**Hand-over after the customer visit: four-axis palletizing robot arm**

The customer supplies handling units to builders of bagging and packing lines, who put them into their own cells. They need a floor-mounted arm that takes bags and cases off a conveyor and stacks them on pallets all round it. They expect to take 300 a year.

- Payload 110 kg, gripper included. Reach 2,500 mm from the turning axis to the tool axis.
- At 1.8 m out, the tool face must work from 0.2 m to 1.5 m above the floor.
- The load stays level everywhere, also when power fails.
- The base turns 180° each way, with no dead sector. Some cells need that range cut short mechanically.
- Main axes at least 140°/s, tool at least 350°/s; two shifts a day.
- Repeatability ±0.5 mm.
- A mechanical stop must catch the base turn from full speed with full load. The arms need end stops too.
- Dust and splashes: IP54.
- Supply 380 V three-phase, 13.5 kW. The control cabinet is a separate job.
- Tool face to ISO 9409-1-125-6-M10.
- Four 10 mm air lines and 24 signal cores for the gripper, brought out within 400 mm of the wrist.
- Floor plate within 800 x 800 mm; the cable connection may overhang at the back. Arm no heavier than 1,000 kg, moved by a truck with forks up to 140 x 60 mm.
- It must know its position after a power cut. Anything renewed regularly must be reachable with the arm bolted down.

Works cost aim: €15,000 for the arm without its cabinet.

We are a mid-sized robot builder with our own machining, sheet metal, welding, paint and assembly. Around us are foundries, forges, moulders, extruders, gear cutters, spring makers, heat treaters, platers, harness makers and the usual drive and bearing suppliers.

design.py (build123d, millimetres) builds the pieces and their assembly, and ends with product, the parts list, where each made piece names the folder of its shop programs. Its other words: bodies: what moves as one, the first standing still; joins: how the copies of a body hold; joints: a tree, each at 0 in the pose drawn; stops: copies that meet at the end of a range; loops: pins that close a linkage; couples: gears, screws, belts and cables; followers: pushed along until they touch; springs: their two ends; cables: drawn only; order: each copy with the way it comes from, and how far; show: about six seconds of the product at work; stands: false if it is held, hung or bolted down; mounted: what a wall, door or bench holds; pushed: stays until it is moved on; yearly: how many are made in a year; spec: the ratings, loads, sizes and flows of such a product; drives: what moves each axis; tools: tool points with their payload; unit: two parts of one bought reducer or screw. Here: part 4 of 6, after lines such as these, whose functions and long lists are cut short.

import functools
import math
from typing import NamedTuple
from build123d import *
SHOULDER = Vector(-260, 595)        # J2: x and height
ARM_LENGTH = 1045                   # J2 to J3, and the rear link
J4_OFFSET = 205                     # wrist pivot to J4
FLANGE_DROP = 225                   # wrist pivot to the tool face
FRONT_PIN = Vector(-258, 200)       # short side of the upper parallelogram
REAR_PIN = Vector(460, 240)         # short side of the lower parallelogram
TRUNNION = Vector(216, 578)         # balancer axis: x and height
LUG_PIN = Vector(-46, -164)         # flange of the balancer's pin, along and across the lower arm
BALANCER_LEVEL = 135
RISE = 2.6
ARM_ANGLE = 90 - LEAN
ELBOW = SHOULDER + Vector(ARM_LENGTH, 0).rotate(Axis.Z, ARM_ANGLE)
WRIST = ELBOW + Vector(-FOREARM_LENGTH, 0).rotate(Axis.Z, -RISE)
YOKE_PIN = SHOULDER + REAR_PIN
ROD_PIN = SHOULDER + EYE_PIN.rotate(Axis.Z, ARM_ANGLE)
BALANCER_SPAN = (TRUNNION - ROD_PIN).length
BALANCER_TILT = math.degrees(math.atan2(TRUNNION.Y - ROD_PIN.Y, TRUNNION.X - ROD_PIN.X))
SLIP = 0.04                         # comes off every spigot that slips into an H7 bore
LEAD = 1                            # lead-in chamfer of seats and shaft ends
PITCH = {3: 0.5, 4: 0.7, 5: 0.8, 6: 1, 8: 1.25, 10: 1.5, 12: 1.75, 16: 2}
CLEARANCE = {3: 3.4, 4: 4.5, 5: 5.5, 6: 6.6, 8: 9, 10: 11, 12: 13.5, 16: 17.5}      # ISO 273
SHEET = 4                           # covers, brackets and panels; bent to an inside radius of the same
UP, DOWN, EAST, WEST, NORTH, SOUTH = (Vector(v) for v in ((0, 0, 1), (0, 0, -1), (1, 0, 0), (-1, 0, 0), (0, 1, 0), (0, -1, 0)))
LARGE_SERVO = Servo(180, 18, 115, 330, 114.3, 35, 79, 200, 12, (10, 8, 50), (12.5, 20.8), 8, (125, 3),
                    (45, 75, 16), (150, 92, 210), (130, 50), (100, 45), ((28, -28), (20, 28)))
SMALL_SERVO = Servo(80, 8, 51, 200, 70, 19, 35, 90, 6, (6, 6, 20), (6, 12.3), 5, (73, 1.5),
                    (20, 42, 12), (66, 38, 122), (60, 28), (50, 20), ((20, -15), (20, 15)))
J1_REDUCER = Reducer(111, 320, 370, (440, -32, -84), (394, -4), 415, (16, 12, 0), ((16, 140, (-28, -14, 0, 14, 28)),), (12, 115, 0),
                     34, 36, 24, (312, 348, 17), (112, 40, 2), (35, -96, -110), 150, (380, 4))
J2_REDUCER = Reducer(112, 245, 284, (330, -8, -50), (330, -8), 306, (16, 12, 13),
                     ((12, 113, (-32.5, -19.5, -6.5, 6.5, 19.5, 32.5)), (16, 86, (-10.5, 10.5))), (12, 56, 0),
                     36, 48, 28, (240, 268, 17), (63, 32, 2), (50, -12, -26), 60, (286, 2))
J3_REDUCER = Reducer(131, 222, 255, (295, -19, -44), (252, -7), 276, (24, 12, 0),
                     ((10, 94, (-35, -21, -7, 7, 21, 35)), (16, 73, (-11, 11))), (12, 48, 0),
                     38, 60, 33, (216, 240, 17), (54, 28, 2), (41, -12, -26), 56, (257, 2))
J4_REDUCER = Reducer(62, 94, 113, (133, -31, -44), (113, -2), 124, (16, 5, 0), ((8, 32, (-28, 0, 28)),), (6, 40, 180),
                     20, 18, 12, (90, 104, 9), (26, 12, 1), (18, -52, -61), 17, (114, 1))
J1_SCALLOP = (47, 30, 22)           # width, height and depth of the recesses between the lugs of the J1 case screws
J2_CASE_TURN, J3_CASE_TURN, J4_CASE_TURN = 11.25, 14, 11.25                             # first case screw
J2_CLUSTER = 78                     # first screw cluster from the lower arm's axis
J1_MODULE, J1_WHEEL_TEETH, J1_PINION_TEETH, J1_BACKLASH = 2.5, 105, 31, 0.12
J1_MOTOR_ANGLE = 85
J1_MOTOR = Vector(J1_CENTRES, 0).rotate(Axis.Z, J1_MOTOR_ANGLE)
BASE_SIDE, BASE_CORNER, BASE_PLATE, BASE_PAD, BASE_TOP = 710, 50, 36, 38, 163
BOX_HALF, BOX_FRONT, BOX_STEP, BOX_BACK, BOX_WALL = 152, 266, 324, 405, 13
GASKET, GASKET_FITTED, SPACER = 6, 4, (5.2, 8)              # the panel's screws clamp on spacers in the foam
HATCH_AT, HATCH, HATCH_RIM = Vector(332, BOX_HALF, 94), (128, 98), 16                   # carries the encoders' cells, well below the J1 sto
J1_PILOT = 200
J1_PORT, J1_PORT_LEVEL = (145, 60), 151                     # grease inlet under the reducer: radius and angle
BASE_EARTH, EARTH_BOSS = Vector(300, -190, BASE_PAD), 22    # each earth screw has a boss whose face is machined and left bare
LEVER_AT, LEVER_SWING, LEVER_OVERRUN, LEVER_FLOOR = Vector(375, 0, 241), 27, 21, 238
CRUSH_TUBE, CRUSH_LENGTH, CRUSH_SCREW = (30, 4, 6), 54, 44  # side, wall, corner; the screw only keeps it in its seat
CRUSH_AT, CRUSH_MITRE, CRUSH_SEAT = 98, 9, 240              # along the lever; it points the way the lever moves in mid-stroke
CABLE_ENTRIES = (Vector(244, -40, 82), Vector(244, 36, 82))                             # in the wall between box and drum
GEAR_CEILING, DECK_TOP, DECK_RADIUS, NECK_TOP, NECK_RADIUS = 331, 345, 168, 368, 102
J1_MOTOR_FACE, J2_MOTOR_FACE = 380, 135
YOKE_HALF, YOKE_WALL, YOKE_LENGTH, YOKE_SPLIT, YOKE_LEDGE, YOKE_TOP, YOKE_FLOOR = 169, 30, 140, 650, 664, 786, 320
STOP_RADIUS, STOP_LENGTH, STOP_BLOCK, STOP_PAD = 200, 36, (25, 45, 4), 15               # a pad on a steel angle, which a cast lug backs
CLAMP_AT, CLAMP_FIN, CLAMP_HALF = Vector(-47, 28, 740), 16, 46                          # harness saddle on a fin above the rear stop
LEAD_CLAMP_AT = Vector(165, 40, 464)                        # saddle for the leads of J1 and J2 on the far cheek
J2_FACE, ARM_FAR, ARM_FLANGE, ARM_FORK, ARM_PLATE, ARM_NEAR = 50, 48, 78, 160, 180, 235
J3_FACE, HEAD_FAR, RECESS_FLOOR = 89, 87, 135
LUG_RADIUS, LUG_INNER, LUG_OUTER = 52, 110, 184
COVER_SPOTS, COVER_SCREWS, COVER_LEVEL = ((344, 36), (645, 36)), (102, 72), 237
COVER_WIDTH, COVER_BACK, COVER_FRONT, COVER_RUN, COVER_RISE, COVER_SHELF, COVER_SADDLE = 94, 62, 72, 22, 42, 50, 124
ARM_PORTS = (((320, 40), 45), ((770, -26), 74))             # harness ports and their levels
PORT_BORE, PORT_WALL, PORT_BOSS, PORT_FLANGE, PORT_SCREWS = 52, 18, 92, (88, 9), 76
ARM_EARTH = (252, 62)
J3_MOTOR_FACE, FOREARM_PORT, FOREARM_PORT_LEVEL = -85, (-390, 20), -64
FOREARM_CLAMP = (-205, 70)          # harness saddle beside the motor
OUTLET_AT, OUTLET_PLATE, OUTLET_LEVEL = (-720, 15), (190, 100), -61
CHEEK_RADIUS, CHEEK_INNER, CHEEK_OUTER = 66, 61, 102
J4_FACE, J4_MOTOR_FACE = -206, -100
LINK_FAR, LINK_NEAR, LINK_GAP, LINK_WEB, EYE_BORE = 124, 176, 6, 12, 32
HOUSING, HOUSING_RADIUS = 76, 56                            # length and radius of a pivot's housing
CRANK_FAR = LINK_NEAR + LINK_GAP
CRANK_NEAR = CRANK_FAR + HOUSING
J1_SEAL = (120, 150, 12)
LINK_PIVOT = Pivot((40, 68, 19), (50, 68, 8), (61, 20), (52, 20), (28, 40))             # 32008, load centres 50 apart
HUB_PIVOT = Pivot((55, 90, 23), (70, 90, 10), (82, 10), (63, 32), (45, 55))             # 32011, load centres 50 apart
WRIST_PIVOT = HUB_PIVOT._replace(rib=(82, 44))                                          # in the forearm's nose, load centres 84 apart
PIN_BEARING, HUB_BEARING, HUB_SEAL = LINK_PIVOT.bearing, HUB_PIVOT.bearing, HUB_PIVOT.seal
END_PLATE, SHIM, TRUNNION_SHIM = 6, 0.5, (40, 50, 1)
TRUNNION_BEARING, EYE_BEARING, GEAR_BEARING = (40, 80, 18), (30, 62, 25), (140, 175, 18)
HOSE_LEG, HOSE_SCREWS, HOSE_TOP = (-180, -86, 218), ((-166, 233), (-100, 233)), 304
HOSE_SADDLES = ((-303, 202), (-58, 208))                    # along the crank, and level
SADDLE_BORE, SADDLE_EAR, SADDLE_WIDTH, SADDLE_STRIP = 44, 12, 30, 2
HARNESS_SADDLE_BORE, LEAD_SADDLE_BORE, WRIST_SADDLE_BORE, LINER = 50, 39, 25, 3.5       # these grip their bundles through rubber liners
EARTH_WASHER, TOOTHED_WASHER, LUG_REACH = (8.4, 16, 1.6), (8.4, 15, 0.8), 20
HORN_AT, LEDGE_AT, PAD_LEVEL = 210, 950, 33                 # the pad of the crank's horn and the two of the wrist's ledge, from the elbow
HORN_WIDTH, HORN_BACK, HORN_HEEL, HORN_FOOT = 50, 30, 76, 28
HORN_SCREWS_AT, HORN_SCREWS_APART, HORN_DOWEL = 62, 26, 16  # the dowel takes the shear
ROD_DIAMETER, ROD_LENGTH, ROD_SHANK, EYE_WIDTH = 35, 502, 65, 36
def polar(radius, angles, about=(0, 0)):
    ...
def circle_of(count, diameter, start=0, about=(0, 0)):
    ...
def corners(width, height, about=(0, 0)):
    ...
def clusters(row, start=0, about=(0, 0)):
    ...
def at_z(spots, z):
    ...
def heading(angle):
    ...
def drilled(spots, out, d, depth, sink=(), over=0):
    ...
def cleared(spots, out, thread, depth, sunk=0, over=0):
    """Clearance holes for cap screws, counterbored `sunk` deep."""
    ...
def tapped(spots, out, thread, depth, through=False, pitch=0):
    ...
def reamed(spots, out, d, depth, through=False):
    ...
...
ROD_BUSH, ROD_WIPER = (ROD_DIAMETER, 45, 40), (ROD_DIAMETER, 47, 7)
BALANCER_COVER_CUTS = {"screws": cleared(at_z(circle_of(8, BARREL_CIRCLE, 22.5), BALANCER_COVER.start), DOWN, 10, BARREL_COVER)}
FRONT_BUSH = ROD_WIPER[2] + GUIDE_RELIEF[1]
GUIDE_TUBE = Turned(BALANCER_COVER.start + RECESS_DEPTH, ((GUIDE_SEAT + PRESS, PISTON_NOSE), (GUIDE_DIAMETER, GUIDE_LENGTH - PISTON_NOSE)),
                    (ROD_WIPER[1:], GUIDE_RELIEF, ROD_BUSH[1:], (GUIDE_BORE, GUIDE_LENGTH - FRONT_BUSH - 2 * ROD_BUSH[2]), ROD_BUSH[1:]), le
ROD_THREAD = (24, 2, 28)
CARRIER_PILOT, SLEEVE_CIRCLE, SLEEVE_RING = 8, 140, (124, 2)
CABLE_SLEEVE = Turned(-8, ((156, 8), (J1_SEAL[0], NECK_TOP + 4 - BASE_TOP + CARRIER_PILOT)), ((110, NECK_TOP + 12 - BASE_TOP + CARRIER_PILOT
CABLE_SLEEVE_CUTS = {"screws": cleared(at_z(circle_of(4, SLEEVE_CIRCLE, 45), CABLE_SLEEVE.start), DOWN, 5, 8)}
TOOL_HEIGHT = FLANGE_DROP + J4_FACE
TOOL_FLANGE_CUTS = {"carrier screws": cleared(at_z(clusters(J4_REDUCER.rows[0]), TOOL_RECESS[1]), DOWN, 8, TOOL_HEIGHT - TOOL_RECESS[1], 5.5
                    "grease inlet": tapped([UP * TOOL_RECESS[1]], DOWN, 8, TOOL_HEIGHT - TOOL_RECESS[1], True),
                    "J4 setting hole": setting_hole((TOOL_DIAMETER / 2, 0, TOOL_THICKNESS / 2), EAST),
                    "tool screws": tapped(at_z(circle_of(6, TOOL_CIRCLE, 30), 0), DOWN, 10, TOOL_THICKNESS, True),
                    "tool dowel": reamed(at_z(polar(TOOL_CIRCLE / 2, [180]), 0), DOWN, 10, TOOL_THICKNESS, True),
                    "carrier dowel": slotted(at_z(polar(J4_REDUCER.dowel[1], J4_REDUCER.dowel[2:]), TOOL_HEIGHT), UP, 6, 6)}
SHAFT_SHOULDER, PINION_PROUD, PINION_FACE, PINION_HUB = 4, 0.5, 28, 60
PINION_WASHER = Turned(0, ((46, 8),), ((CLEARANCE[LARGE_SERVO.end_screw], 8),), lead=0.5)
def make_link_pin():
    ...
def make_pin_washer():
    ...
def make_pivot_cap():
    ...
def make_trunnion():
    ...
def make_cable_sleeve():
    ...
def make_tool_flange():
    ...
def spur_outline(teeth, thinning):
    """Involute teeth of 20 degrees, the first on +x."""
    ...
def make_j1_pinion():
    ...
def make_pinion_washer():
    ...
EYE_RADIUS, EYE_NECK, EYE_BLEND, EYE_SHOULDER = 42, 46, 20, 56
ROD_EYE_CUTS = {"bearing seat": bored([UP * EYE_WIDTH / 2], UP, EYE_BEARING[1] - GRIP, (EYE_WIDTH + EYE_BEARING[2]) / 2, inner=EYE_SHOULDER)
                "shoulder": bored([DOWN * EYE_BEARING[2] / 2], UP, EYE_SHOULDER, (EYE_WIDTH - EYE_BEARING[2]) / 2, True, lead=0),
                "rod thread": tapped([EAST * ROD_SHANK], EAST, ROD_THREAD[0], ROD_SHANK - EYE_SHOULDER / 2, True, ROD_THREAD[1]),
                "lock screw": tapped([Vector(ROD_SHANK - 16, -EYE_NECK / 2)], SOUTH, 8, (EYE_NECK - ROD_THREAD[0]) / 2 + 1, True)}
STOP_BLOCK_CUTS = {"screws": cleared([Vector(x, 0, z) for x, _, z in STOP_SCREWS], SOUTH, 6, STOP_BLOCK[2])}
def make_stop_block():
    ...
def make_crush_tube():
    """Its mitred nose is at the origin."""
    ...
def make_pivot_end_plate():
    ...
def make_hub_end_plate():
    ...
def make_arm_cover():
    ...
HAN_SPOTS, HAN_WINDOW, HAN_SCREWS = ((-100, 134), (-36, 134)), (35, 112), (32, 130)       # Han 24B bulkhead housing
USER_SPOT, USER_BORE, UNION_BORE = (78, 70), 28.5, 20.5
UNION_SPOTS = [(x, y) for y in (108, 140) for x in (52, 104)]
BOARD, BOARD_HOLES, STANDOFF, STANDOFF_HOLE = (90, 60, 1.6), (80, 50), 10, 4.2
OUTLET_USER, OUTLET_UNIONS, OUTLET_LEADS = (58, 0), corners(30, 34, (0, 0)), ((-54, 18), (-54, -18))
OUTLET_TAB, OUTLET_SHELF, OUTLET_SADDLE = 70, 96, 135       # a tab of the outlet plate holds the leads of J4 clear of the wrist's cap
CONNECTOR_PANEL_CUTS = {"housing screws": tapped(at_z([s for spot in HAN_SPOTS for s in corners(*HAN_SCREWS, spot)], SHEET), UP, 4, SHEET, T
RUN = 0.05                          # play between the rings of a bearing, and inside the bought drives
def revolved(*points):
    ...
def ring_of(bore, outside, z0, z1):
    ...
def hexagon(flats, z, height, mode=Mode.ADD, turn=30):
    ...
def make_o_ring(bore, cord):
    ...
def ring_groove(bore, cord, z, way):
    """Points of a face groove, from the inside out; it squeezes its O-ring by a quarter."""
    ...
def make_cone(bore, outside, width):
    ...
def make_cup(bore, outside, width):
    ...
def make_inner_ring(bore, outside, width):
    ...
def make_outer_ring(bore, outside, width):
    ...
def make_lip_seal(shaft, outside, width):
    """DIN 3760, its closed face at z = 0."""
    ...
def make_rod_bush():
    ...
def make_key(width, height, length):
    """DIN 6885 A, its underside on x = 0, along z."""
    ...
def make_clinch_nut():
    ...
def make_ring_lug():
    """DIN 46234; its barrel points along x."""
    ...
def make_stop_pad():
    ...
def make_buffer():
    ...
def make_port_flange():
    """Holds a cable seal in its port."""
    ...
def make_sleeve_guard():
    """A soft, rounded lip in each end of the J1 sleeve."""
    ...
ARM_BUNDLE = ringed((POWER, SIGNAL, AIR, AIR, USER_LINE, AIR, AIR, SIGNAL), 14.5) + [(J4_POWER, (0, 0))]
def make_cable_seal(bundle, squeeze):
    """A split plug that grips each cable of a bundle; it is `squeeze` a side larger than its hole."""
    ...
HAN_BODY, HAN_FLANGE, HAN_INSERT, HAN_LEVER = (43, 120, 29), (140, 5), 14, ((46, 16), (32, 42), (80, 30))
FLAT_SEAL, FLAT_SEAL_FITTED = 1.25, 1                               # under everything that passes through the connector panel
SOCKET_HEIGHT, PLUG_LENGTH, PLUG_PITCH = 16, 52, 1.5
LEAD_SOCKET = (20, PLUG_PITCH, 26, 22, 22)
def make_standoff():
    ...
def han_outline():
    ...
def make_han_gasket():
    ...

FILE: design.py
def make_han_socket():
    with BuildPart() as socket:
        extrude(han_outline(), HAN_FLANGE[1])
        with BuildSketch(level(HAN_FLANGE[1])):
            RectangleRounded(*HAN_BODY[:2], 5)
        extrude(amount=HAN_BODY[2] - HAN_FLANGE[1])
        with BuildSketch():                                 # the insert, with the terminals at its back
            RectangleRounded(HAN_WINDOW[0] - 1, HAN_WINDOW[1] - 2, 3)
        extrude(amount=-HAN_INSERT)
        with BuildSketch(level(HAN_BODY[2])):               # its face, with the key that sets the plug's way round
            RectangleRounded(*HAN_WINDOW, 3)
            with Locations((0, HAN_WINDOW[1] / 2)):
                Rectangle(6, 8, mode=Mode.SUBTRACT)
        extrude(amount=-14, mode=Mode.SUBTRACT)
    return socket.part


def make_han_lever():
    (pivot, hook, grip), half = HAN_LEVER, HAN_BODY[0] / 2
    with BuildPart() as lever:
        for x in (-half - 2, half):
            prism(belt(pivot, 7, hook, 4), Plane.YZ.offset(x), 2)
            prism(belt(hook, 6, grip, 4), Plane.YZ.offset(x), 2)
        post((-half, *grip), EAST, 7, 2 * half)
    return lever.part


@functools.cache
def make_bulkhead(d, pitch, flats, inside, outside):
    with BuildPart() as fitting:
        post((0, 0, -inside), UP, d, inside + outside)
        hexagon(flats, 0, 6)
        post((0, 0, outside), DOWN, d - 10, inside + outside, Mode.SUBTRACT)
    return fitting.part


@functools.cache
def make_panel_socket(d, pitch, flats, inside, outside):
    """It is crimped to the harness, passes the ports with it, and goes into its wall from behind: z = 0 is the face of its collar."""
    with BuildPart() as socket:
        post((0, 0, -inside), UP, d, inside + outside)
        hexagon(flats, -6, 6)
        post((0, 0, outside), DOWN, d - 6, SOCKET_HEIGHT, Mode.SUBTRACT)
        block((d / 2 - 5, d / 2 - 2), (-1, 1), (outside - SOCKET_HEIGHT, outside))
    return socket.part


@functools.cache
def make_sealing_washer(d, pitch, flats):
    with BuildPart() as washer:
        add(ring_of(d, flats, 0, FLAT_SEAL))
    return washer.part


@functools.cache
def make_nut(d, pitch, flats, height=5):
    with BuildPart() as nut:
        hexagon(flats, 0, height)
        post((0, 0, 0), UP, d, height, Mode.SUBTRACT)
    return nut.part


@functools.cache
def make_plug(d):
    """A straight circular plug; its nose has a keyway, and its ring nut screws on to the socket."""
    r = d / 2
    with BuildPart() as plug:
        add(revolved((0, 6), (r - 3.2, 6), (r - 3.2, SOCKET_HEIGHT), (r, SOCKET_HEIGHT), (r, 5), (r + 3, 5), (r + 3, 22), (r, 24),
                     (r, PLUG_LENGTH - 12), (r - 4, PLUG_LENGTH), (0, PLUG_LENGTH)))
        block((r - 5.2, r - 3), (-1.2, 1.2), (6, SOCKET_HEIGHT), Mode.SUBTRACT)
    return plug.part


def servo_levels(servo):
    """Upper faces of the front bearing, the stator's room, the rear bearing and the brake's room."""
    room = -8 - servo.bearing[2]
    rear = room - servo.stator[2] - 2
    return -6, room, rear, rear - servo.bearing[2] - 4


def socket_frames(servo):
    return [Location(Plane((servo.flange / 2, offset, -round(0.86 * servo.length)), x_dir=UP, z_dir=EAST)) for _, offset in servo.sockets]


def servo_screws(servo):
    return cleared(at_z(circle_of(4, servo.circle, 45), -servo.plate), DOWN, servo.screw, servo.plate)


def key_frame(servo):
    return Pos(servo.keyway[0], 0, servo.reach - 5 - servo.key[2] / 2)


@functools.cache
def make_servo_housing(servo):
    front, room, rear, brake = servo_levels(servo)
    neck, seat, hollow, back = servo.bearing[0] / 2 + 1, servo.bearing[1] / 2, servo.stator[0] / 2, -servo.length
    cap, brake_end = servo.cap[0] / 2, brake - servo.brake[1]
    with BuildPart() as housing:
        with BuildSketch():
            Rectangle(servo.flange, servo.band)
            Rectangle(servo.band, servo.flange)
            Circle(servo.flange / 2 - 4)
        extrude(amount=back)
        with BuildSketch():
            RectangleRounded(servo.flange, servo.flange, servo.screw)
        extrude(amount=-servo.plate)
        post((0, 0, 0), UP, servo.pilot - SLIP, 3)
        post((0, 0, back), DOWN, *servo.cap)
        for (d, _), frame in zip(servo.sockets, socket_frames(servo)):
            add(ring_of(d - 6, d, 0, SOCKET_HEIGHT).moved(frame))
            add(Solid.make_box(3, 2, SOCKET_HEIGHT, Plane((d / 2 - 5, -1, 0))).moved(frame))
        add(revolved(*ring_groove(*servo.ring, 0, -1)), mode=Mode.SUBTRACT)
        add(revolved((0, 4), (neck, 4), (neck, front + 1), (seat - 5, front + 1), (seat - 5, front), (seat, front), (seat, room), (hollow, room),
                     (hollow, rear + 2), (seat, rear + 2), (seat, brake + 4), (seat - 5, brake + 4), (seat - 5, brake), (servo.brake[0] / 2, brake),
                     (servo.brake[0] / 2, brake_end), (neck, brake_end), (neck, back), (cap - 3, back), (cap - 3, back - servo.cap[1] + 3),
                     (0, back - servo.cap[1] + 3)), mode=Mode.SUBTRACT)
        machine({"screws": servo_screws(servo)})
    return housing.part


@functools.cache
def make_servo_stator(servo):
    _, room, rear, _ = servo_levels(servo)
    outer, inner, ends = servo.stator[0] / 2, servo.stator[1] / 2, round(servo.stator[2] / 8)
    return revolved((inner + 3, room - 4), (outer - 5, room - 4), (outer - 5, room - ends), (outer, room - ends), (outer, rear + ends),
                    (outer - 5, rear + ends), (outer - 5, rear + 6), (inner + 3, rear + 6), (inner + 3, rear + ends), (inner, rear + ends),
                    (inner, room - ends), (inner + 3, room - ends))


@functools.cache
def make_servo_rotor(servo):
    front, room, rear, brake = servo_levels(servo)
    r, journal, magnets, ends = servo.shaft / 2, servo.bearing[0] / 2 - RUN / 2, servo.stator[1] / 2 - 1, round(servo.stator[2] / 8)
    shoulder, disc, end = front - servo.bearing[2] - RUN, servo.brake[0] / 2 - 8, -servo.length - servo.cap[1] / 2
    with BuildPart() as rotor:
        add(revolved((0, servo.reach), (r - LEAD, servo.reach), (r, servo.reach - LEAD), (r, SHAFT_SHOULDER), (journal - 1, SHAFT_SHOULDER),
                     (journal - 1, front), (journal, front), (journal, shoulder), (journal + 4, shoulder), (journal + 4, room - ends),
                     (magnets, room - ends), (magnets, rear + ends),
                     (journal + 4, rear + ends), (journal + 4, rear + RUN), (journal, rear + RUN), (journal, brake - 5), (disc, brake - 5),
                     (disc, brake - 10), (journal, brake - 10), (journal, 2 - servo.length), (4, 2 - servo.length), (4, end), (0, end)))
        add(make_key(*servo.key).moved(key_frame(servo)), mode=Mode.SUBTRACT)
        post((0, 0, servo.reach), DOWN, servo.end_screw, 3 * servo.end_screw, Mode.SUBTRACT)
    return rotor.part


@functools.cache
def make_servo_bearing(servo):
    return ring_of(*servo.bearing[:2], -servo.bearing[2], 0)


@functools.cache
def make_servo_brake(servo):
    top, r, bore = servo_levels(servo)[3], servo.brake[0] / 2, servo.bearing[0] / 2 + 2
    return revolved((bore, top), (r, top), (r, top - servo.brake[1]), (bore, top - servo.brake[1]), (bore, top - 10.2), (r - 6, top - 10.2),
                    (r - 6, top - 4.8), (bore, top - 4.8))


@functools.cache
def make_servo_encoder(servo):
    return ring_of(8.2, servo.cap[0] - 16, -servo.length - servo.cap[1] + 6, -servo.length)


def case_screws(reducer):
    count, size, sunk = reducer.screws
    return cleared(at_z(circle_of(count, reducer.circle), reducer.flange[1]), UP, size, reducer.flange[1] - reducer.flange[2], sunk)


def carrier_cuts(reducer):
    d, radius, angle = reducer.dowel
    return {**{f"row {k}": tapped(at_z(clusters(row), 0), UP, row[0], round(1.7 * row[0])) for k, row in enumerate(reducer.rows)},
            "dowel": reamed(at_z(polar(radius, [angle]), 0), UP, d, d + 1)}


def crank_spots(reducer):
    return circle_of(3, 2 * reducer.crank[0], 60)


def carrier_posts(reducer):
    """Spots and diameter of the posts that join the carrier's two flanges through the discs."""
    return circle_of(3, (reducer.carrier + reducer.bore) / 2 + 4), round((reducer.carrier - reducer.bore) / 4)


def crank_ends(reducer):
    back = -reducer.plate - reducer.discs - reducer.hold
    return (reducer.planet[1], back + 4) if reducer.planet[1] > back else (-reducer.plate / 2, reducer.planet[2])


def disc_frames(reducer):
    return [Pos(way * reducer.crank[2], 0, -reducer.plate - share * reducer.discs) for way, share in ((1, 0.5), (-1, 1))]


def race_frames(reducer):
    return [Pos(0, 0, -reducer.plate), Pos(0, 0, -reducer.plate - reducer.discs - reducer.race[2])]


def make_reducer_case(reducer):
    (flange, top, under), (nose, tip) = reducer.flange, reducer.nose
    pilot, seat, pins, end = reducer.pilot / 2 - SLIP / 2, reducer.race[1] / 2, reducer.carrier / 2 + 1, -reducer.length
    with BuildPart() as case:
        add(revolved((seat, tip), (nose / 2, tip), (nose / 2, top), (flange / 2, top), (flange / 2, under), *ring_groove(*reducer.ring, under, 1)[::-1],
                     (pilot, under), (pilot, end + LEAD), (pilot - LEAD, end), (seat, end), (seat, -reducer.plate - reducer.discs),
                     (pins, -reducer.plate - reducer.discs), (pins, -reducer.plate), (seat, -reducer.plate)))
        if reducer is J1_REDUCER:
            width, height, depth = J1_SCALLOP
            for k in range(reducer.screws[0]):
                out = heading(360 * (k + 0.5) / reducer.screws[0])
                prism(oblong(2 * height, width, (0, 0), 6), Plane(out * (flange / 2 - depth) + UP * top, x_dir=UP, z_dir=out), depth, Mode.SUBTRACT)
        machine({"screws": case_screws(reducer)})
    return case.part


def make_reducer_carrier(reducer):
    r, bore, groove, width = reducer.carrier / 2 - SLIP / 2, reducer.bore / 2, reducer.race[0] / 2 - RUN, reducer.race[2] + RUN
    plate, hold = -reducer.plate, -reducer.plate - reducer.discs
    (spots, d), (top, bottom) = carrier_posts(reducer), crank_ends(reducer)
    with BuildPart() as carrier:
        add(revolved((bore, 0), (r - 0.5, 0), (r, -0.5), (r, plate + width), (groove, plate + width), (groove, plate), (bore, plate)))
        add(revolved((bore, hold), (groove, hold), (groove, hold - width), (r, hold - width), (r, hold - reducer.hold), (bore, hold - reducer.hold)))
        for spot in spots:
            post((*spot, hold), UP, d, reducer.discs)
        if reducer is J1_REDUCER:                           # spigot for the base, with the cable sleeve's seat; seat of the centre gear's bearing
            add(ring_of(J1_SEAL[0] + SLIP, J1_PILOT - SLIP, plate, CARRIER_PILOT))
            post((0, 0, hold - reducer.hold), UP, *GEAR_BEARING[1:], Mode.SUBTRACT)
            add(revolved(*ring_groove(*SLEEVE_RING, CARRIER_PILOT, -1)), mode=Mode.SUBTRACT)
            machine({"sleeve": SLEEVE_THREADS, "grease port": drilled(at_z(polar(J1_PORT[0], [-J1_PORT[1]]), 0), UP, 8, reducer.plate)})
        for spot in crank_spots(reducer):
            post((*spot, bottom), UP, reducer.crank[1], top - bottom, Mode.SUBTRACT)
            if top == reducer.planet[1]:
                post((*spot, 0), DOWN, 2 * reducer.planet[0] + 4, 2 - reducer.planet[2], Mode.SUBTRACT)
        machine(carrier_cuts(reducer))
    return carrier.part


@functools.cache
def make_main_bearing(reducer):
    return ring_of(*reducer.race[:2], 0, reducer.race[2])


def output_seal(reducer):
    return reducer.carrier, reducer.race[1], reducer.race[2] // 2


def seal_frame(reducer):
    return Pos(0, 0, reducer.nose[1]) * Rot(180, 0, 0)


@functools.cache
def make_cycloid_disc(reducer):
    (spots, d), throw = carrier_posts(reducer), reducer.crank[2]
    with BuildPart() as disc:
        with BuildSketch(level(0.5)):
            Circle(reducer.carrier / 2 - throw)
            Circle(reducer.bore / 2, mode=Mode.SUBTRACT)
            with Locations(*spots):
                Circle(d / 2 + throw + 1, mode=Mode.SUBTRACT)
            with Locations(*crank_spots(reducer)):
                Circle(reducer.crank[1] / 2 + throw + 1, mode=Mode.SUBTRACT)
        extrude(amount=reducer.discs / 2 - 1)
    return disc.part


@functools.cache
def make_eccentric_shaft(reducer):
    top, bottom = crank_ends(reducer)
    with BuildPart() as shaft:
        post((0, 0, bottom), UP, reducer.crank[1], top - bottom)
        post((0, 0, reducer.planet[2]), UP, 2 * reducer.planet[0], reducer.planet[1] - reducer.planet[2])
        for frame in disc_frames(reducer):
            post(frame.position + UP * 0.5, UP, reducer.crank[1] + 2 * reducer.crank[2] + 2, reducer.discs / 2 - 1)
    return shaft.part


def make_input_gear(reducer, servo, motor_face):
    """Its hub takes the motor's shaft and key; a long screw draws it on."""
    sun, hub, end, hole = reducer.crank[0] - reducer.planet[0] - 0.2, round(0.74 * servo.shaft), motor_face + servo.reach, CLEARANCE[servo.end_screw] / 2
    mouth, bore = motor_face + 8, (servo.shaft + SLIP) / 2
    with BuildPart() as gear:
        add(revolved((hole, reducer.planet[1]), (sun, reducer.planet[1]), (sun, end + 8), (hub, end + 8), (hub, mouth), (bore + LEAD, mouth),
                     (bore, mouth + LEAD), (bore, end), (hole, end)))
        block((0, servo.keyway[1]), (-servo.key[0] / 2, servo.key[0] / 2), (mouth, end), Mode.SUBTRACT)
    return gear.part


SLEEVE_THREADS = tapped(at_z(circle_of(4, SLEEVE_CIRCLE, 45), CARRIER_PILOT), UP, 5, 12)
WHEEL_LEVEL, WHEEL_FACE = 303, 24
WHEEL_FOOT = BASE_TOP + J1_REDUCER.plate + J1_REDUCER.discs + J1_REDUCER.hold - GEAR_BEARING[2]


def make_centre_bearing():
    return ring_of(GEAR_BEARING[0] + 2 * RUN, GEAR_BEARING[1], 0, GEAR_BEARING[2])


def make_centre_gear():
    """The hollow double gear of J1, at its height in the product."""
    hub, bore, sun = GEAR_BEARING[0] / 2, J1_SEAL[0] / 2 + 2, J1_REDUCER.crank[0] - J1_REDUCER.planet[0] - 0.2
    foot, low, high = WHEEL_FOOT + GEAR_BEARING[2] + RUN, BASE_TOP - J1_REDUCER.planet[1], BASE_TOP - J1_REDUCER.planet[2]
    top = GEAR_CEILING + GEAR_BEARING[2] - 1
    with BuildPart() as gear:
        with BuildSketch(level(WHEEL_LEVEL)):
            add(spur_outline(J1_WHEEL_TEETH, J1_BACKLASH))
            Circle(hub, mode=Mode.SUBTRACT)
        extrude(amount=WHEEL_FACE)
        add(revolved((bore, WHEEL_FOOT + 1), (hub, WHEEL_FOOT + 1), (hub, foot), (hub + 4, foot), (hub + 4, low), (sun, low), (sun, high), (hub + 4, high),
                     (hub + 4, GEAR_CEILING), (hub, GEAR_CEILING), (hub, top - LEAD), (hub - LEAD, top), (bore, top)))
    return gear.part


# ================================================================ where the pieces stand
def side_frame(point, angle=0, z=0):
    return Location(Plane.XZ) * Pos(point.X, point.Y, z) * Rot(0, 0, angle)


def way_of(frame):
    return frame.z_axis.direction


def on(frame, cut, lift=0):
    return [frame * seat for seat in cut.seats(lift)]


def back_to_back(face, pivot):
    return [face * Pos(0, 0, pivot.inner_cup) * FLIP, face * Pos(0, 0, pivot.outer_cup)]


FLIP = Rot(180, 0, 0)
GROUND = Location()
ARM, FOREARM, CRANK, HAND = side_frame(SHOULDER, ARM_ANGLE), side_frame(ELBOW, -RISE), side_frame(ELBOW), side_frame(WRIST)
BRIDGE, LINK_LEVEL = side_frame(YOKE_PIN), (LINK_FAR + LINK_NEAR) / 2
BARREL = side_frame(TRUNNION, BALANCER_TILT, BALANCER_LEVEL) * Rot(0, 90, 0)
EYE = side_frame(ROD_PIN, BALANCER_TILT, BALANCER_LEVEL)
ROD = BARREL * Pos(0, 0, ROD_SHANK - BALANCER_SPAN)
LUG = ARM * Pos(LUG_PIN.X, LUG_PIN.Y, LUG_OUTER)
TRUNNIONS = [side_frame(TRUNNION, 0, -CHEEKS[0]), side_frame(TRUNNION, 0, -CHEEKS[1]) * FLIP]
AXLE, HUB = ARM * Pos(ARM_LENGTH, 0, RECESS_FLOOR), CRANK * Pos(0, 0, CRANK_FAR)
J4_X = WRIST.X - J4_OFFSET
TOOL = Pos(J4_X, 0, WRIST.Y - FLANGE_DROP)
SLEEVE = Pos(0, 0, BASE_TOP - CARRIER_PILOT)
WRIST_SIDES = [HAND, HAND * Rot(0, 180, 0)]

# The four link pivots (yoke, wrist, front and rear eye of the bell crank): z runs from the link's eye into the housing
PIVOTS = [side_frame(YOKE_PIN, 0, LINK_FAR) * Rot(0, 180, 0), side_frame(WRIST + FRONT_PIN, 0, LINK_FAR) * Rot(0, 180, 0),
          side_frame(ELBOW + FRONT_PIN, 0, LINK_NEAR), side_frame(ELBOW + REAR_PIN, 0, LINK_NEAR)]
PIVOT_BEARINGS = [place for pivot in PIVOTS for place in back_to_back(pivot * Pos(0, 0, LINK_GAP), LINK_PIVOT)]
PIN_PLATES = [pivot * Pos(0, 0, LINK_PIN.end + SHIM) for pivot in PIVOTS]
PIVOT_CAPS = [pivot * Pos(0, 0, LINK_GAP + HOUSING) for pivot in PIVOTS]
PIN_WASHERS = [pivot * FLIP * Pos(0, 0, 2 * LINK_HALF) for pivot in PIVOTS]
HUB_BEARINGS = back_to_back(HUB, HUB_PIVOT)
HUB_PLATES = [AXLE * Pos(0, 0, ELBOW_AXLE.end + SHIM), HAND * Pos(0, 0, WRIST_SHAFT.start - SHIM) * Rot(0, 180, 0)]
WRIST_BEARINGS = [side * Pos(0, 0, WRIST_PIVOT.rib[1] / 2) for side in WRIST_SIDES]
WRIST_CAP_AT = WRIST_SIDES[1] * Pos(0, 0, CHEEK_OUTER)

# Reducers by their case and by their carrier, and the motors of J1, J2 and J3
J1_FRAME = Pos(0, 0, BASE_TOP) * FLIP
J2_CASE, J2_CARRIER = side_frame(SHOULDER, J2_CASE_TURN, J2_FACE), ARM * Pos(0, 0, J2_FACE) * Rot(0, 0, J2_CLUSTER)
J3_CASE, J3_CARRIER = FOREARM * Pos(0, 0, J3_FACE) * Rot(0, 0, J3_CASE_TURN), ARM * Pos(ARM_LENGTH, 0, J3_FACE)
J4_CARRIER = TOOL * Pos(0, 0, TOOL_HEIGHT) * FLIP
J4_CASE = J4_CARRIER * Rot(0, 0, J4_CASE_TURN)
MOTORS = [Pos(J1_MOTOR.X, J1_MOTOR.Y, J1_MOTOR_FACE) * FLIP, side_frame(SHOULDER, 0, -J2_MOTOR_FACE),
          FOREARM * Pos(0, 0, J3_MOTOR_FACE) * Rot(0, 0, 180)]
J4_MOTOR = Pos(J4_X, 0, WRIST.Y + J4_MOTOR_FACE) * FLIP * Rot(0, 0, -90)
J2_INPUT, J3_INPUT, J4_INPUT = J2_MOTOR_FACE + J2_FACE, J3_FACE - J3_MOTOR_FACE, J4_MOTOR_FACE - J4_FACE       # motor face to output face
INPUTS = [MOTORS[1] * Pos(0, 0, J2_INPUT), MOTORS[2] * Pos(0, 0, J3_INPUT), J4_MOTOR * Pos(0, 0, J4_INPUT)]
PINION = MOTORS[0] * Pos(0, 0, LARGE_SERVO.reach + PINION_PROUD) * FLIP
WHEEL_TURN = J1_MOTOR_ANGLE + (180 + (J1_MOTOR_ANGLE + 180) * J1_PINION_TEETH) / J1_WHEEL_TEETH
POWER_SOCKETS, ENCODER_SOCKETS = ([motor * socket_frames(LARGE_SERVO)[k] for motor in MOTORS] for k in (0, 1))
J4_SOCKETS = [J4_MOTOR * frame for frame in socket_frames(SMALL_SERVO)]

# Covers, brackets and connectors
COVERS = [ARM * Pos(*spot, COVER_LEVEL) * Rot(0, 0, turn) for spot, turn in zip(COVER_SPOTS, (180, 0))]
HOSE_PLATE = Pos(ELBOW.X, -CRANK_NEAR, ELBOW.Y + HOSE_TOP - SHEET)
SADDLES = [*(cover * Pos(COVER_SADDLE, 0, COVER_RISE + SHEET) for cover in COVERS), *(HOSE_PLATE * Pos(x, CRANK_NEAR - z, SHEET) for x, z in HOSE_SADDLES)]
HARNESS_SADDLES = [Location(Plane(CLAMP_AT, x_dir=UP, z_dir=EAST)), FOREARM * Pos(*FOREARM_CLAMP, J3_MOTOR_FACE) * FLIP]
LEAD_SADDLE = Location(Plane(LEAD_CLAMP_AT, x_dir=EAST, z_dir=NORTH))
STOPS = [Location(frame) for frame in STOP_FRAMES]
HORN = CRANK * HORN_SEAT * Pos(0, 0, CRANK_FAR)
LEVEL_PADS = [seat * Pos(0, -STOP_BLOCK[1] / 2, way * PAD_LEVEL) for seat, way in ((CRANK * HORN_SEAT, 1), (HAND * LEDGE, 1), (HAND * LEDGE, -1))]

BUFFERS = [on(ARM, ARM_CUTS[name])[0] for name in ("opening buffer", "closing buffer")]
LEVER = Pos(LEVER_AT) * Rot(0, 0, 180)
CRUSH_TUBES = [seat * Pos(0, 0, CRUSH_SEAT + CRUSH_TUBE[0] / 2) * Rot(90 - 90 * side, 0, 0) for side, seat in CRUSH_SEATS.items()]
SLEEVE_GUARDS = [SLEEVE * Pos(0, 0, CABLE_SLEEVE.start) * FLIP, SLEEVE * Pos(0, 0, CABLE_SLEEVE.end)]
ROD_BUSHES = [BARREL * Pos(0, 0, z) for z in (GUIDE_TUBE.start + FRONT_BUSH, GUIDE_TUBE.end - ROD_BUSH[2])]
# On each bare seat lie a toothed washer, the lug and a plain washer; the base's lug comes with the installer's lead
EARTH_SEATS = [Pos(BASE_EARTH), Location(Plane(RING_EARTH_SEAT, x_dir=RING_EARTH_WAY, z_dir=NORTH)), ARM * Pos(*ARM_EARTH, ARM_PORTS[0][1]) * FLIP * Rot(0, 0, -60)]
EARTH_LUGS = [seat * Pos(0, 0, TOOTHED_WASHER[2]) for seat in EARTH_SEATS[1:]]
EARTH_WASHERS = [EARTH_SEATS[0] * Pos(0, 0, TOOTHED_WASHER[2]), *(lug * Pos(0, 0, EARTH_WASHER[2]) for lug in EARTH_LUGS)]
PORTS = [*(ARM * Pos(*spot, z) * FLIP for spot, z in ARM_PORTS), FOREARM * Pos(*FOREARM_PORT, FOREARM_PORT_LEVEL) * FLIP]
ENTRIES = [Location(Plane(spot, x_dir=NORTH, z_dir=EAST)) for spot in CABLE_ENTRIES]
BOX = Location(Plane((BOX_BACK, 0, 0), x_dir=NORTH, z_dir=EAST))
PANEL_AT = BOX * Pos(0, 0, GASKET_FITTED)
HANS = [PANEL_AT * Pos(*spot, SHEET + FLAT_SEAL_FITTED) for spot in HAN_SPOTS]
HATCH_SEAT = Location(Plane(HATCH_AT, x_dir=EAST, z_dir=NORTH))
HATCH_FRAME = HATCH_SEAT * Pos(0, 0, GASKET_FITTED)
BOARD_FRAME = HATCH_FRAME * Pos(0, 0, SHEET - STANDOFF) * FLIP
SPACERS = [BOX * Pos(*spot) for spot in PANEL_SCREWS] + [HATCH_SEAT * Pos(*spot) for spot in HATCH_SCREWS]
OUTLET = FOREARM * Pos(*OUTLET_AT, OUTLET_LEVEL) * FLIP
WALLS = ((PANEL_AT, FLAT_SEAL_FITTED, USER_SPOT, UNION_SPOTS), (OUTLET, 0, OUTLET_USER, OUTLET_UNIONS))
USER_SOCKETS = [wall * Pos(*spot, -seal) for wall, seal, spot, _ in WALLS]
USER_NUTS = [wall * Pos(*spot, SHEET) for wall, _, spot, _ in WALLS]
UNIONS = [wall * Pos(*spot, SHEET + seal) for wall, seal, _, spots in WALLS for spot in spots]
UNION_NUTS = [wall * Pos(*spot) * FLIP for wall, _, _, spots in WALLS for spot in spots]
LEAD_SOCKETS = [OUTLET * Pos(*spot) for spot in OUTLET_LEADS]
LEAD_PLUGS = [socket * Pos(0, 0, LEAD_SOCKET[4] - SOCKET_HEIGHT) for socket in LEAD_SOCKETS]
WRIST_SADDLES = [OUTLET * Rot(0, 0, 180) * Pos(OUTLET_SADDLE, 0, OUTLET_SHELF + SHEET), HAND * WRIST_CLAMP_SEAT * Pos(0, 0, -CHEEK_OUTER) * FLIP]
CLINCH_NUTS = [*(saddle * Pos(spot) * FLIP for saddle in SADDLES for spot in saddle_holes(0, 0, -SHEET)),
               *(WRIST_SADDLES[0] * Pos(spot) * FLIP for spot in saddle_holes(0, 0, -SHEET, WRIST_SADDLE_BORE))]
RATING = Location(RATING_SEAT)


# ================================================================ way of the harness
def station(body, frame, point, way):
    """A point of a cable's way and its direction there, both given in `frame`."""
    start, ahead = ((frame * Pos(p)).position for p in (Vector(point), Vector(point) + Vector(way)))
    return body, start, (ahead - start).normalized()


def sides(stations):
    """Where an untwisted bundle's first cable lies at each station."""
    side, last = NORTH, WEST
    for _, _, way in stations:
        if last.cross(way).length > 0.001:
            side = side.rotate(Axis((0, 0, 0), last.cross(way)), last.get_angle(way))
        last = way
        yield side


def strand(stations, core):
    """One cable of a bundle whose middle runs through the stations."""
    x, y = core[1]
    return [(body, point + side * x + way.cross(side) * y, way) for (body, point, way), side in zip(stations, sides(stations))]


def through_seal(body, frame, way=DOWN):
    return [station(body, frame, (0, 0, z), way) for z in (14, -PORT_WALL - 6)[::int(-way.Z)]]


def through_saddle(body, frame, bore, way=EAST, aside=0):
    return [station(body, frame, way * x + NORTH * aside + UP * bore / 2, way) for x in (-20, 20)]


def seal_in(port, stations):
    """A cable seal, turned in its port to suit the bundle."""
    _, side = min(zip(stations, sides(stations)), key=lambda pair: (pair[0][1] - port.position).length)
    return Location(Plane(port.position, x_dir=side, z_dir=way_of(port)))


TO_TABLE = [*through_seal("base", ENTRIES[0]), station("base", GROUND, (95, -8, 98), (-1, 0.4, 0.2)), station("base", GROUND, (26, 18, 150), UP),
            station("turntable", GROUND, (26, 18, 380), UP), station("turntable", GROUND, (90, 56, 458), (1, 0.1, 0.2)),
            *through_saddle("turntable", LEAD_SADDLE, LEAD_SADDLE_BORE), station("turntable", GROUND, (255, 115, 490), (0, 0.8, 0.6))]
TO_SHOULDER = [*through_seal("base", ENTRIES[1]), station("base", GROUND, (66, 26, 58), WEST), station("base", GROUND, (-22, 18, 140), UP),
               station("turntable", GROUND, (-22, 18, 385), UP), *through_saddle("turntable", HARNESS_SADDLES[0], HARNESS_SADDLE_BORE)]
# Each loop hangs between two grips, in a braided sleeve that is left out
J2_LOOP = [station("turntable", GROUND, (60, 50, 930), (0.6, 0.1, 0.8)), station("turntable", GROUND, (170, 90, 1075), (0.4, 0.6, 0.6)),
           station("lower arm", GROUND, (135, 195, 1075), (-0.65, 0.2, -0.7)), station("lower arm", GROUND, (20, 170, 950), (-0.7, -0.3, -0.65)),
           station("lower arm", GROUND, (-70, 75, 878), (-0.4, -0.9, -0.15))]
THROUGH_ARM = [*through_seal("lower arm", PORTS[0]), station("lower arm", ARM, (400, 36, 150), EAST), station("lower arm", ARM, (690, -14, 172), EAST),
               *through_seal("lower arm", PORTS[1], UP)]
J3_LOOP = [station("lower arm", PORTS[1], (0, 0, 140), UP), station("lower arm", ARM, (815, -95, -150), (0.6, -0.8, -0.1)),
           station("lower arm", ARM, (1045, -175, -160), EAST), station("forearm", FOREARM, (165, 0, -160), NORTH),
           station("forearm", FOREARM, (0, 145, -150), WEST)]
TO_ELBOW = TO_SHOULDER + J2_LOOP + THROUGH_ARM + J3_LOOP + through_saddle("forearm", HARNESS_SADDLES[1], HARNESS_SADDLE_BORE, WEST)
TO_OUTLET = TO_ELBOW + [station("forearm", FOREARM, (-330, 40, -150), (-1, -0.3, 0)), *through_seal("forearm", PORTS[2]),
                        station("forearm", FOREARM, (-450, -5, 15), (-1, -0.4, 0)), station("forearm", FOREARM, (-560, -30, 5), WEST)]
ARM_SEALS = [ENTRIES[1], *(seal_in(port, TO_OUTLET) for port in PORTS)]


# ================================================================ screws, plugs and dowels
def copies(name, *numbers):
    return [f"{name}-{n}" for number in numbers for n in (number if isinstance(number, range) else [number])]


def up_to(count):
    return range(1, count + 1)


def xyz(vector):
    return [round(v, 4) + 0 for v in vector]


def put(names, way, travel):
    return {"put": names if isinstance(names, list) else [names], "from": xyz(way), "travel": travel}


class Fixing(NamedTuple):
    """Standard parts of one size and purpose. `sets` holds the seats of each joint that takes them."""
    name: str
    size: tuple             # standard, diameter, length
    sets: list
    finish: str

    @property
    def seats(self):
        return [seat for seats in self.sets for seat in seats]

    def copies(self, *which):
        first = lambda k: sum(len(seats) for seats in self.sets[:k]) + 1
        return copies(self.name, *(range(first(k), first(k + 1)) for k in which or range(len(self.sets))))

    def put(self, k=0, depth=10):
        return put(self.copies(k), way_of(self.sets[k][0]), self.size[2] + depth)

    def piece(self):
        standard, d, length = self.size
        if standard == "DIN908":
            return {"bought": f"screw plug DIN 908 M{d}x1, thread coated with sealant", "material": "steel", "finish": self.finish, "threads": [thread(True, d, 1, 0, -length)]}
        if standard == "DIN7984":
            return {"bought": f"low head cap screw DIN 7984 M{d}x{length}", "material": "steel", "finish": self.finish, "threads": [thread(True, d, PITCH[d], 0, -length)]}
        return {"bought": f"{standard} {'M' * (standard != 'ISO2338')}{d}x{length}", "finish": self.finish}


def screws(name, d, length, *sets, standard="ISO4762", finish="zinc steel"):
    return Fixing(name, (standard, d, length), sets, finish)


# Cap screws are class 12.9, or 8.8 where they go into aluminium; all but the earth screws are set with thread locker, and so is the balancer's rod eye.
BLACK = "blackened steel"
J1_CASE_SCREWS = screws("J1 case screw", 12, 80, on(J1_FRAME, case_screws(J1_REDUCER)))
J1_CARRIER_SCREWS = screws("J1 carrier screw", 16, 50, on(GROUND, BASE_CUTS["reducer screws"]), finish=BLACK)
CASE_SCREWS = screws("Reducer case screw", 12, 50, on(J2_CASE, case_screws(J2_REDUCER)), on(J3_CASE, case_screws(J3_REDUCER)), finish=BLACK)
J2_OUTER_SCREWS = screws("J2 outer screw", 12, 35, on(ARM, ARM_CUTS["J2 outer screws"]))
J2_INNER_SCREWS = screws("J2 inner screw", 16, 40, on(ARM, ARM_CUTS["J2 inner screws"]))
J3_OUTER_SCREWS = screws("J3 outer screw", 10, 60, on(ARM, ARM_CUTS["J3 outer screws"]))
J3_INNER_SCREWS = screws("J3 inner screw", 16, 70, on(ARM, ARM_CUTS["J3 inner screws"]))
J4_CASE_SCREWS = screws("J4 case screw", 5, 25, on(J4_CASE, case_screws(J4_REDUCER)))
TOOL_FLANGE_SCREWS = screws("Tool flange screw", 8, 16, on(TOOL, TOOL_FLANGE_CUTS["carrier screws"]), standard="DIN7984", finish=BLACK)
TOOL_PLUG = screws("Tool flange plug", 8, 10, on(TOOL, TOOL_FLANGE_CUTS["grease inlet"]), standard="ISO4026", finish=BLACK)
MOTOR_SCREWS = screws("Motor screw", 12, 35, *(on(motor, servo_screws(LARGE_SERVO)) for motor in MOTORS), finish=BLACK)
J4_MOTOR_SCREWS = screws("J4 motor screw", 6, 20, on(J4_MOTOR, servo_screws(SMALL_SERVO)), finish=BLACK)
J2_INPUT_SCREW = screws("J2 input screw", 8, 110, [INPUTS[0] * Pos(0, 0, J2_REDUCER.planet[1])], finish=BLACK)
J3_INPUT_SCREW = screws("J3 input screw", 8, 100, [INPUTS[1] * Pos(0, 0, J3_REDUCER.planet[1])], finish=BLACK)
J4_INPUT_SCREW = screws("J4 input screw", 5, 30, [INPUTS[2] * Pos(0, 0, J4_REDUCER.planet[1])], finish=BLACK)
PINION_SCREW = screws("Pinion screw", 8, 25, [PINION * FLIP * Pos(0, 0, PINION_WASHER.end)], standard="DIN7984", finish=BLACK)
SLEEVE_SCREWS = screws("Sleeve screw", 5, 16, on(SLEEVE, CABLE_SLEEVE_CUTS["screws"]))
REDUCER_DOWELS = screws("Reducer dowel", 12, 24, on(J1_FRAME, carrier_cuts(J1_REDUCER)["dowel"], -12), on(J2_CARRIER, carrier_cuts(J2_REDUCER)["dowel"], -12),
                        on(J3_CARRIER, carrier_cuts(J3_REDUCER)["dowel"], -12), standard="ISO2338", finish="steel")
TOOL_DOWEL = screws("Tool flange dowel", 6, 12, on(J4_CARRIER, carrier_cuts(J4_REDUCER)["dowel"], -7), standard="ISO2338", finish="steel")
BRIDGE_DOWELS = screws("Bridge dowel", 8, 30, on(GROUND, TURNTABLE_CUTS["bridge dowels"], -11), standard="ISO2338", finish="steel")
BRIDGE_SCREWS = screws("Bridge screw", 10, 30, on(GROUND, TURNTABLE_CUTS["bridge screws"], YOKE_LEDGE - YOKE_SPLIT))
TRUNNION_SCREWS = screws("Trunnion screw", 8, 30, *(on(frame, TRUNNION_CUTS["screws"]) for frame in TRUNNIONS))
TRUNNION_PLUGS = screws("Trunnion centre screw", 8, 12, *(on(frame, TRUNNION_CUTS["centre screw"]) for frame in TRUNNIONS))
ROD_PIN_SCREWS = screws("Rod pin screw", 8, 30, on(LUG, LUG_PIN_CUTS["screws"]))
BALANCER_SCREWS = screws("Balancer screw", 10, 35, on(BARREL, BALANCER_COVER_CUTS["screws"]))
EYE_SCREW = screws("Rod eye screw", 8, 12, on(EYE, ROD_EYE_CUTS["lock screw"], 12 - (EYE_NECK - ROD_THREAD[0]) / 2), standard="ISO4026", finish=BLACK)
AXLE_SCREWS = screws("Axle screw", 8, 20, on(AXLE, ELBOW_AXLE_CUTS["screws"]))
PIN_SCREWS = screws("Pin screw", 10, 30, *([washer * Pos(0, 0, PIN_WASHER.inside[0][1])] for washer in PIN_WASHERS), finish=BLACK)
PIVOT_CAP_SCREWS = screws("Pivot cap screw", 6, 16, *(on(cap, PIVOT_CAP_CUTS["screws"]) for cap in PIVOT_CAPS), finish=BLACK)
LARGE_CAP_SCREWS = screws("Large cap screw", 8, 20, on(HUB * Pos(0, 0, HOUSING), HUB_CAP_CUTS["screws"]),
                          on(HAND, WRIST_SHAFT_CUTS["screws"]), on(WRIST_CAP_AT, WRIST_CAP_CUTS["screws"]), finish=BLACK)
CAP_PLUGS = screws("Cap plug", 6, 6, *(on(cap, PIVOT_CAP_CUTS["grease hole"]) for cap in PIVOT_CAPS), on(HUB * Pos(0, 0, HOUSING), HUB_CAP_CUTS["grease hole"]),
                   on(HAND, WRIST_SHAFT_CUTS["grease hole"]), standard="ISO4026", finish=BLACK)
END_PLATE_SCREWS = screws("End plate screw", 6, 16, *(on(plate, plate_screws(LINK_PIVOT, END_PLATE)) for plate in PIN_PLATES),
                          *(on(plate, plate_screws(HUB_PIVOT, END_PLATE)) for plate in HUB_PLATES), finish=BLACK)
GREASE_PLUGS = screws("Grease plug", 10, 8, *(on(GROUND, TURNTABLE_CUTS[name]) for name in ("J1 grease outlet", "J2 grease inlet", "J2 grease drain")),
                      on(ARM, ARM_CUTS["J2 grease plug"]), on(ARM, ARM_CUTS["J3 grease plug"]), on(FOREARM, FOREARM_CUTS["grease plug"]),
                      *(on(HAND, WRIST_CUTS[f"grease plug {k}"]) for k in (0, 1)), on(GROUND, BASE_CUTS["grease inlet"]), standard="DIN908")
COVER_SCREWS_SET = screws("Cover screw", 6, 16, on(ARM, ARM_CUTS["cover screws"], SHEET), on(CRANK, CRANK_CUTS["hose plate screws"], SHEET),
                          on(GROUND, TURNTABLE_CUTS["bracket screws"], SHEET))
SADDLE_SCREWS = screws("Saddle screw", 6, 10, *([saddle * Pos(spot) for spot in saddle_holes(0, 0, SADDLE_STRIP)] for saddle in SADDLES),
                       *([saddle * Pos(spot) for spot in saddle_holes(0, 0, SADDLE_STRIP, HARNESS_SADDLE_BORE)] for saddle in HARNESS_SADDLES),
                       [LEAD_SADDLE * Pos(spot) for spot in saddle_holes(0, 0, SADDLE_STRIP, LEAD_SADDLE_BORE)],
                       *([saddle * Pos(spot) for spot in saddle_holes(0, 0, SADDLE_STRIP, WRIST_SADDLE_BORE)] for saddle in WRIST_SADDLES))
TUBE_SCREWS = screws("Crush tube screw", 6, 40, on(GROUND, BASE_CUTS["tube screws"], CRUSH_TUBE[0]), finish=BLACK)
STOP_BLOCK_SCREWS = screws("Stop screw", 6, 16, *(on(stop, STOP_BLOCK_CUTS["screws"]) for stop in STOPS), finish=BLACK)
HORN_PIN = screws("Horn dowel", HORN_DOWEL, 40, on(CRANK, CRANK_CUTS["horn dowel"], -20), standard="ISO2338", finish="steel")
HORN_SCREWS = screws("Horn screw", 12, 50, on(CRANK, CRANK_CUTS["horn screws"], HORN_FOOT), finish=BLACK)
PLATE_SCREWS = screws("Panel screw", 5, 16, on(GROUND, BASE_CUTS["panel screws"], GASKET_FITTED + SHEET), on(FOREARM, FOREARM_CUTS["outlet screws"], SHEET),
                      on(GROUND, BASE_CUTS["hatch screws"], GASKET_FITTED + SHEET),
                      *([port * Pos(*spot, PORT_FLANGE[1]) for spot in circle_of(2, PORT_SCREWS)] for port in PORTS))
HAN_SOCKET_SCREWS = screws("Socket screw", 4, 10, on(PANEL_AT, CONNECTOR_PANEL_CUTS["housing screws"], FLAT_SEAL_FITTED + HAN_FLANGE[1]))
SMALL_SCREWS = screws("Small screw", 3, 6, [BOARD_FRAME * Pos(*spot, BOARD[2]) for spot in corners(*BOARD_HOLES)],
                      on(GROUND, BASE_CUTS["rating plate screws"], 1), standard="ISO7380")
EARTH_SCREW = screws("Earth screw", 8, 12, *([washer * Pos(0, 0, EARTH_WASHER[2])] for washer in EARTH_WASHERS))
FIXINGS = [value for value in list(globals().values()) if isinstance(value, Fixing)]


if __name__ == "__main__":
    link_pin, pin_washer, pivot_cap, trunnion = make_link_pin(), make_pin_washer(), make_pivot_cap(), make_trunnion()
    arm_cover, stop_block, stop_pad, crush_tube, buffer = make_arm_cover(), make_stop_block(), make_stop_pad(), make_crush_tube(), make_buffer()
    han_socket, han_gasket, han_lever, standoff, clinch_nut = make_han_socket(), make_han_gasket(), make_han_lever(), make_standoff(), make_clinch_nut()
    pivot_end_plate, hub_end_plate, rod_bush, spacer = make_pivot_end_plate(), make_hub_end_plate(), make_rod_bush(), ring_of(*SPACER, 0, GASKET_FITTED)
    arm_seal, port_flange, sleeve_guard, ring_lug = make_cable_seal(ARM_BUNDLE, 1), make_port_flange(), make_sleeve_guard(), make_ring_lug()
    assembly = Compound(children=[
        # castings
        GROUND * make_base(),  # Base-1
        GROUND * make_turntable(),  # Turntable-1
        BRIDGE * make_yoke_bridge(),  # Yoke bridge-1
        ARM * make_lower_arm(),  # Lower arm-1
        FOREARM * make_forearm(),  # Forearm-1
        HAND * make_wrist_housing(),  # Wrist housing-1
        CRANK * make_bell_crank(),  # Bell crank-1

        side_frame(WRIST + FRONT_PIN, -RISE, LINK_LEVEL) * make_upper_rod(),  # Upper rod-1
        side_frame(YOKE_PIN, ARM_ANGLE, LINK_LEVEL) * make_rear_link(),  # Rear link-1
        # J1
        J1_FRAME * make_reducer_case(J1_REDUCER),  # J1 reducer case-1
        J1_FRAME * make_reducer_carrier(J1_REDUCER),  # J1 reducer carrier-1
        J1_FRAME * seal_frame(J1_REDUCER) * make_lip_seal(*output_seal(J1_REDUCER)),  # J1 output seal-1
        *[J1_FRAME * place * make_main_bearing(J1_REDUCER) for place in race_frames(J1_REDUCER)],  # J1 main bearing
        *[J1_FRAME * place * make_cycloid_disc(J1_REDUCER) for place in disc_frames(J1_REDUCER)],  # J1 cycloid disc
        *[J1_FRAME * Pos(spot) * make_eccentric_shaft(J1_REDUCER) for spot in crank_spots(J1_REDUCER)],  # J1 eccentric shaft
        Rot(0, 0, WHEEL_TURN) * make_centre_gear(),  # J1 centre gear-1
        Pos(0, 0, WHEEL_FOOT) * make_centre_bearing(),  # J1 centre bearing-1
        J1_FRAME * Pos(0, 0, J1_REDUCER.flange[2] + J1_REDUCER.ring[1] / 4) * make_o_ring(*J1_REDUCER.ring),  # J1 O-ring-1
        Pos(0, 0, GEAR_CEILING) * make_inner_ring(*GEAR_BEARING),  # Gear bearing inner ring-1
        Pos(0, 0, GEAR_CEILING) * make_outer_ring(*GEAR_BEARING),  # Gear bearing outer ring-1
        Pos(0, 0, NECK_TOP) * FLIP * make_lip_seal(*J1_SEAL),  # Sleeve seal-1
        SLEEVE * make_cable_sleeve(),  # Cable sleeve-1
        SLEEVE * Pos(0, 0, SLEEVE_RING[1] / 4) * make_o_ring(*SLEEVE_RING),  # Sleeve O-ring-1
        *[place * sleeve_guard for place in SLEEVE_GUARDS],  # Sleeve guard
        PINION * make_j1_pinion(),  # J1 pinion-1
        PINION * FLIP * make_pinion_washer(),  # Pinion washer-1
        # J2
        J2_CASE * make_reducer_case(J2_REDUCER),  # J2 reducer case-1
        J2_CARRIER * make_reducer_carrier(J2_REDUCER),  # J2 reducer carrier-1
        J2_CASE * seal_frame(J2_REDUCER) * make_lip_seal(*output_seal(J2_REDUCER)),  # J2 output seal-1
        *[J2_CASE * place * make_main_bearing(J2_REDUCER) for place in race_frames(J2_REDUCER)],  # J2 main bearing
        *[J2_CARRIER * place * make_cycloid_disc(J2_REDUCER) for place in disc_frames(J2_REDUCER)],  # J2 cycloid disc
        *[J2_CARRIER * Pos(spot) * make_eccentric_shaft(J2_REDUCER) for spot in crank_spots(J2_REDUCER)],  # J2 eccentric shaft
        INPUTS[0] * make_input_gear(J2_REDUCER, LARGE_SERVO, -J2_INPUT),  # J2 input gear-1
        J2_CASE * Pos(0, 0, J2_REDUCER.flange[2] + J2_REDUCER.ring[1] / 4) * make_o_ring(*J2_REDUCER.ring),  # J2 O-ring-1
        # J3
        J3_CASE * make_reducer_case(J3_REDUCER),  # J3 reducer case-1
        J3_CARRIER * make_reducer_carrier(J3_REDUCER),  # J3 reducer carrier-1
        J3_CASE * seal_frame(J3_REDUCER) * make_lip_seal(*output_seal(J3_REDUCER)),  # J3 output seal-1
        *[J3_CASE * place * make_main_bearing(J3_REDUCER) for place in race_frames(J3_REDUCER)],  # J3 main bearing
        *[J3_CARRIER * place * make_cycloid_disc(J3_REDUCER) for place in disc_frames(J3_REDUCER)],  # J3 cycloid disc
        *[J3_CARRIER * Pos(spot) * make_eccentric_shaft(J3_REDUCER) for spot in crank_spots(J3_REDUCER)],  # J3 eccentric shaft
        INPUTS[1] * make_input_gear(J3_REDUCER, LARGE_SERVO, -J3_INPUT),  # J3 input gear-1
        J3_CASE * Pos(0, 0, J3_REDUCER.flange[2] + J3_REDUCER.ring[1] / 4) * make_o_ring(*J3_REDUCER.ring),  # J3 O-ring-1
        # J4
        J4_CASE * make_reducer_case(J4_REDUCER),  # J4 reducer case-1
        J4_CARRIER * make_reducer_carrier(J4_REDUCER),  # J4 reducer carrier-1
        J4_CASE * seal_frame(J4_REDUCER) * make_lip_seal(*output_seal(J4_REDUCER)),  # J4 output seal-1
        *[J4_CASE * place * make_main_bearing(J4_REDUCER) for place in race_frames(J4_REDUCER)],  # J4 main bearing
        *[J4_CARRIER * place * make_cycloid_disc(J4_REDUCER) for place in disc_frames(J4_REDUCER)],  # J4 cycloid disc
        *[J4_CARRIER * Pos(spot) * make_eccentric_shaft(J4_REDUCER) for spot in crank_spots(J4_REDUCER)],  # J4 eccentric shaft
        INPUTS[2] * make_input_gear(J4_REDUCER, SMALL_SERVO, -J4_INPUT),  # J4 input gear-1
        J4_CASE * Pos(0, 0, J4_REDUCER.flange[2] + J4_REDUCER.ring[1] / 4) * make_o_ring(*J4_REDUCER.ring),  # J4 O-ring-1
        TOOL * make_tool_flange(),  # Tool flange-1
        # motors of J1, J2 and J3
        *[motor * make_servo_housing(LARGE_SERVO) for motor in MOTORS],  # Motor housing
        *[motor * make_servo_stator(LARGE_SERVO) for motor in MOTORS],  # Motor stator
        *[motor * make_servo_rotor(LARGE_SERVO) for motor in MOTORS],  # Motor rotor
        *[motor * Pos(0, 0, z) * make_servo_bearing(LARGE_SERVO) for motor in MOTORS for z in servo_levels(LARGE_SERVO)[::2]],  # Motor bearing
        *[motor * make_servo_brake(LARGE_SERVO) for motor in MOTORS],  # Motor brake
        *[motor * make_servo_encoder(LARGE_SERVO) for motor in MOTORS],  # Motor encoder
        *[motor * key_frame(LARGE_SERVO) * make_key(*LARGE_SERVO.key) for motor in MOTORS],  # Motor key
        *[motor * Pos(0, 0, -LARGE_SERVO.ring[1] / 4) * make_o_ring(*LARGE_SERVO.ring) for motor in MOTORS],  # Motor O-ring
        *[socket * make_plug(LARGE_SERVO.sockets[0][0]) for socket in POWER_SOCKETS],  # Power plug
        *[socket * make_plug(LARGE_SERVO.sockets[1][0]) for socket in ENCODER_SOCKETS + J4_SOCKETS[1:]],  # Encoder plug
        # motor of J4
        J4_MOTOR * make_servo_housing(SMALL_SERVO),  # J4 motor housing-1
        J4_MOTOR * make_servo_stator(SMALL_SERVO),  # J4 motor stator-1
        J4_MOTOR * make_servo_rotor(SMALL_SERVO),  # J4 motor rotor-1
        *[J4_MOTOR * Pos(0, 0, z) * make_servo_bearing(SMALL_SERVO) for z in servo_levels(SMALL_SERVO)[::2]],  # J4 motor bearing
        J4_MOTOR * make_servo_brake(SMALL_SERVO),  # J4 motor brake-1
        J4_MOTOR * make_servo_encoder(SMALL_SERVO),  # J4 motor encoder-1
        J4_MOTOR * key_frame(SMALL_SERVO) * make_key(*SMALL_SERVO.key),  # J4 motor key-1
        J4_MOTOR * Pos(0, 0, -SMALL_SERVO.ring[1] / 4) * make_o_ring(*SMALL_SERVO.ring),  # J4 motor O-ring-1
        J4_SOCKETS[0] * make_plug(SMALL_SERVO.sockets[0][0]),  # J4 power plug-1
        # link pivots
        *[pivot * link_pin for pivot in PIVOTS],  # Link pin
        *[place * make_cone(*PIN_BEARING) for place in PIVOT_BEARINGS],  # Pivot bearing cone
        *[place * make_cup(*PIN_BEARING) for place in PIVOT_BEARINGS],  # Pivot bearing cup
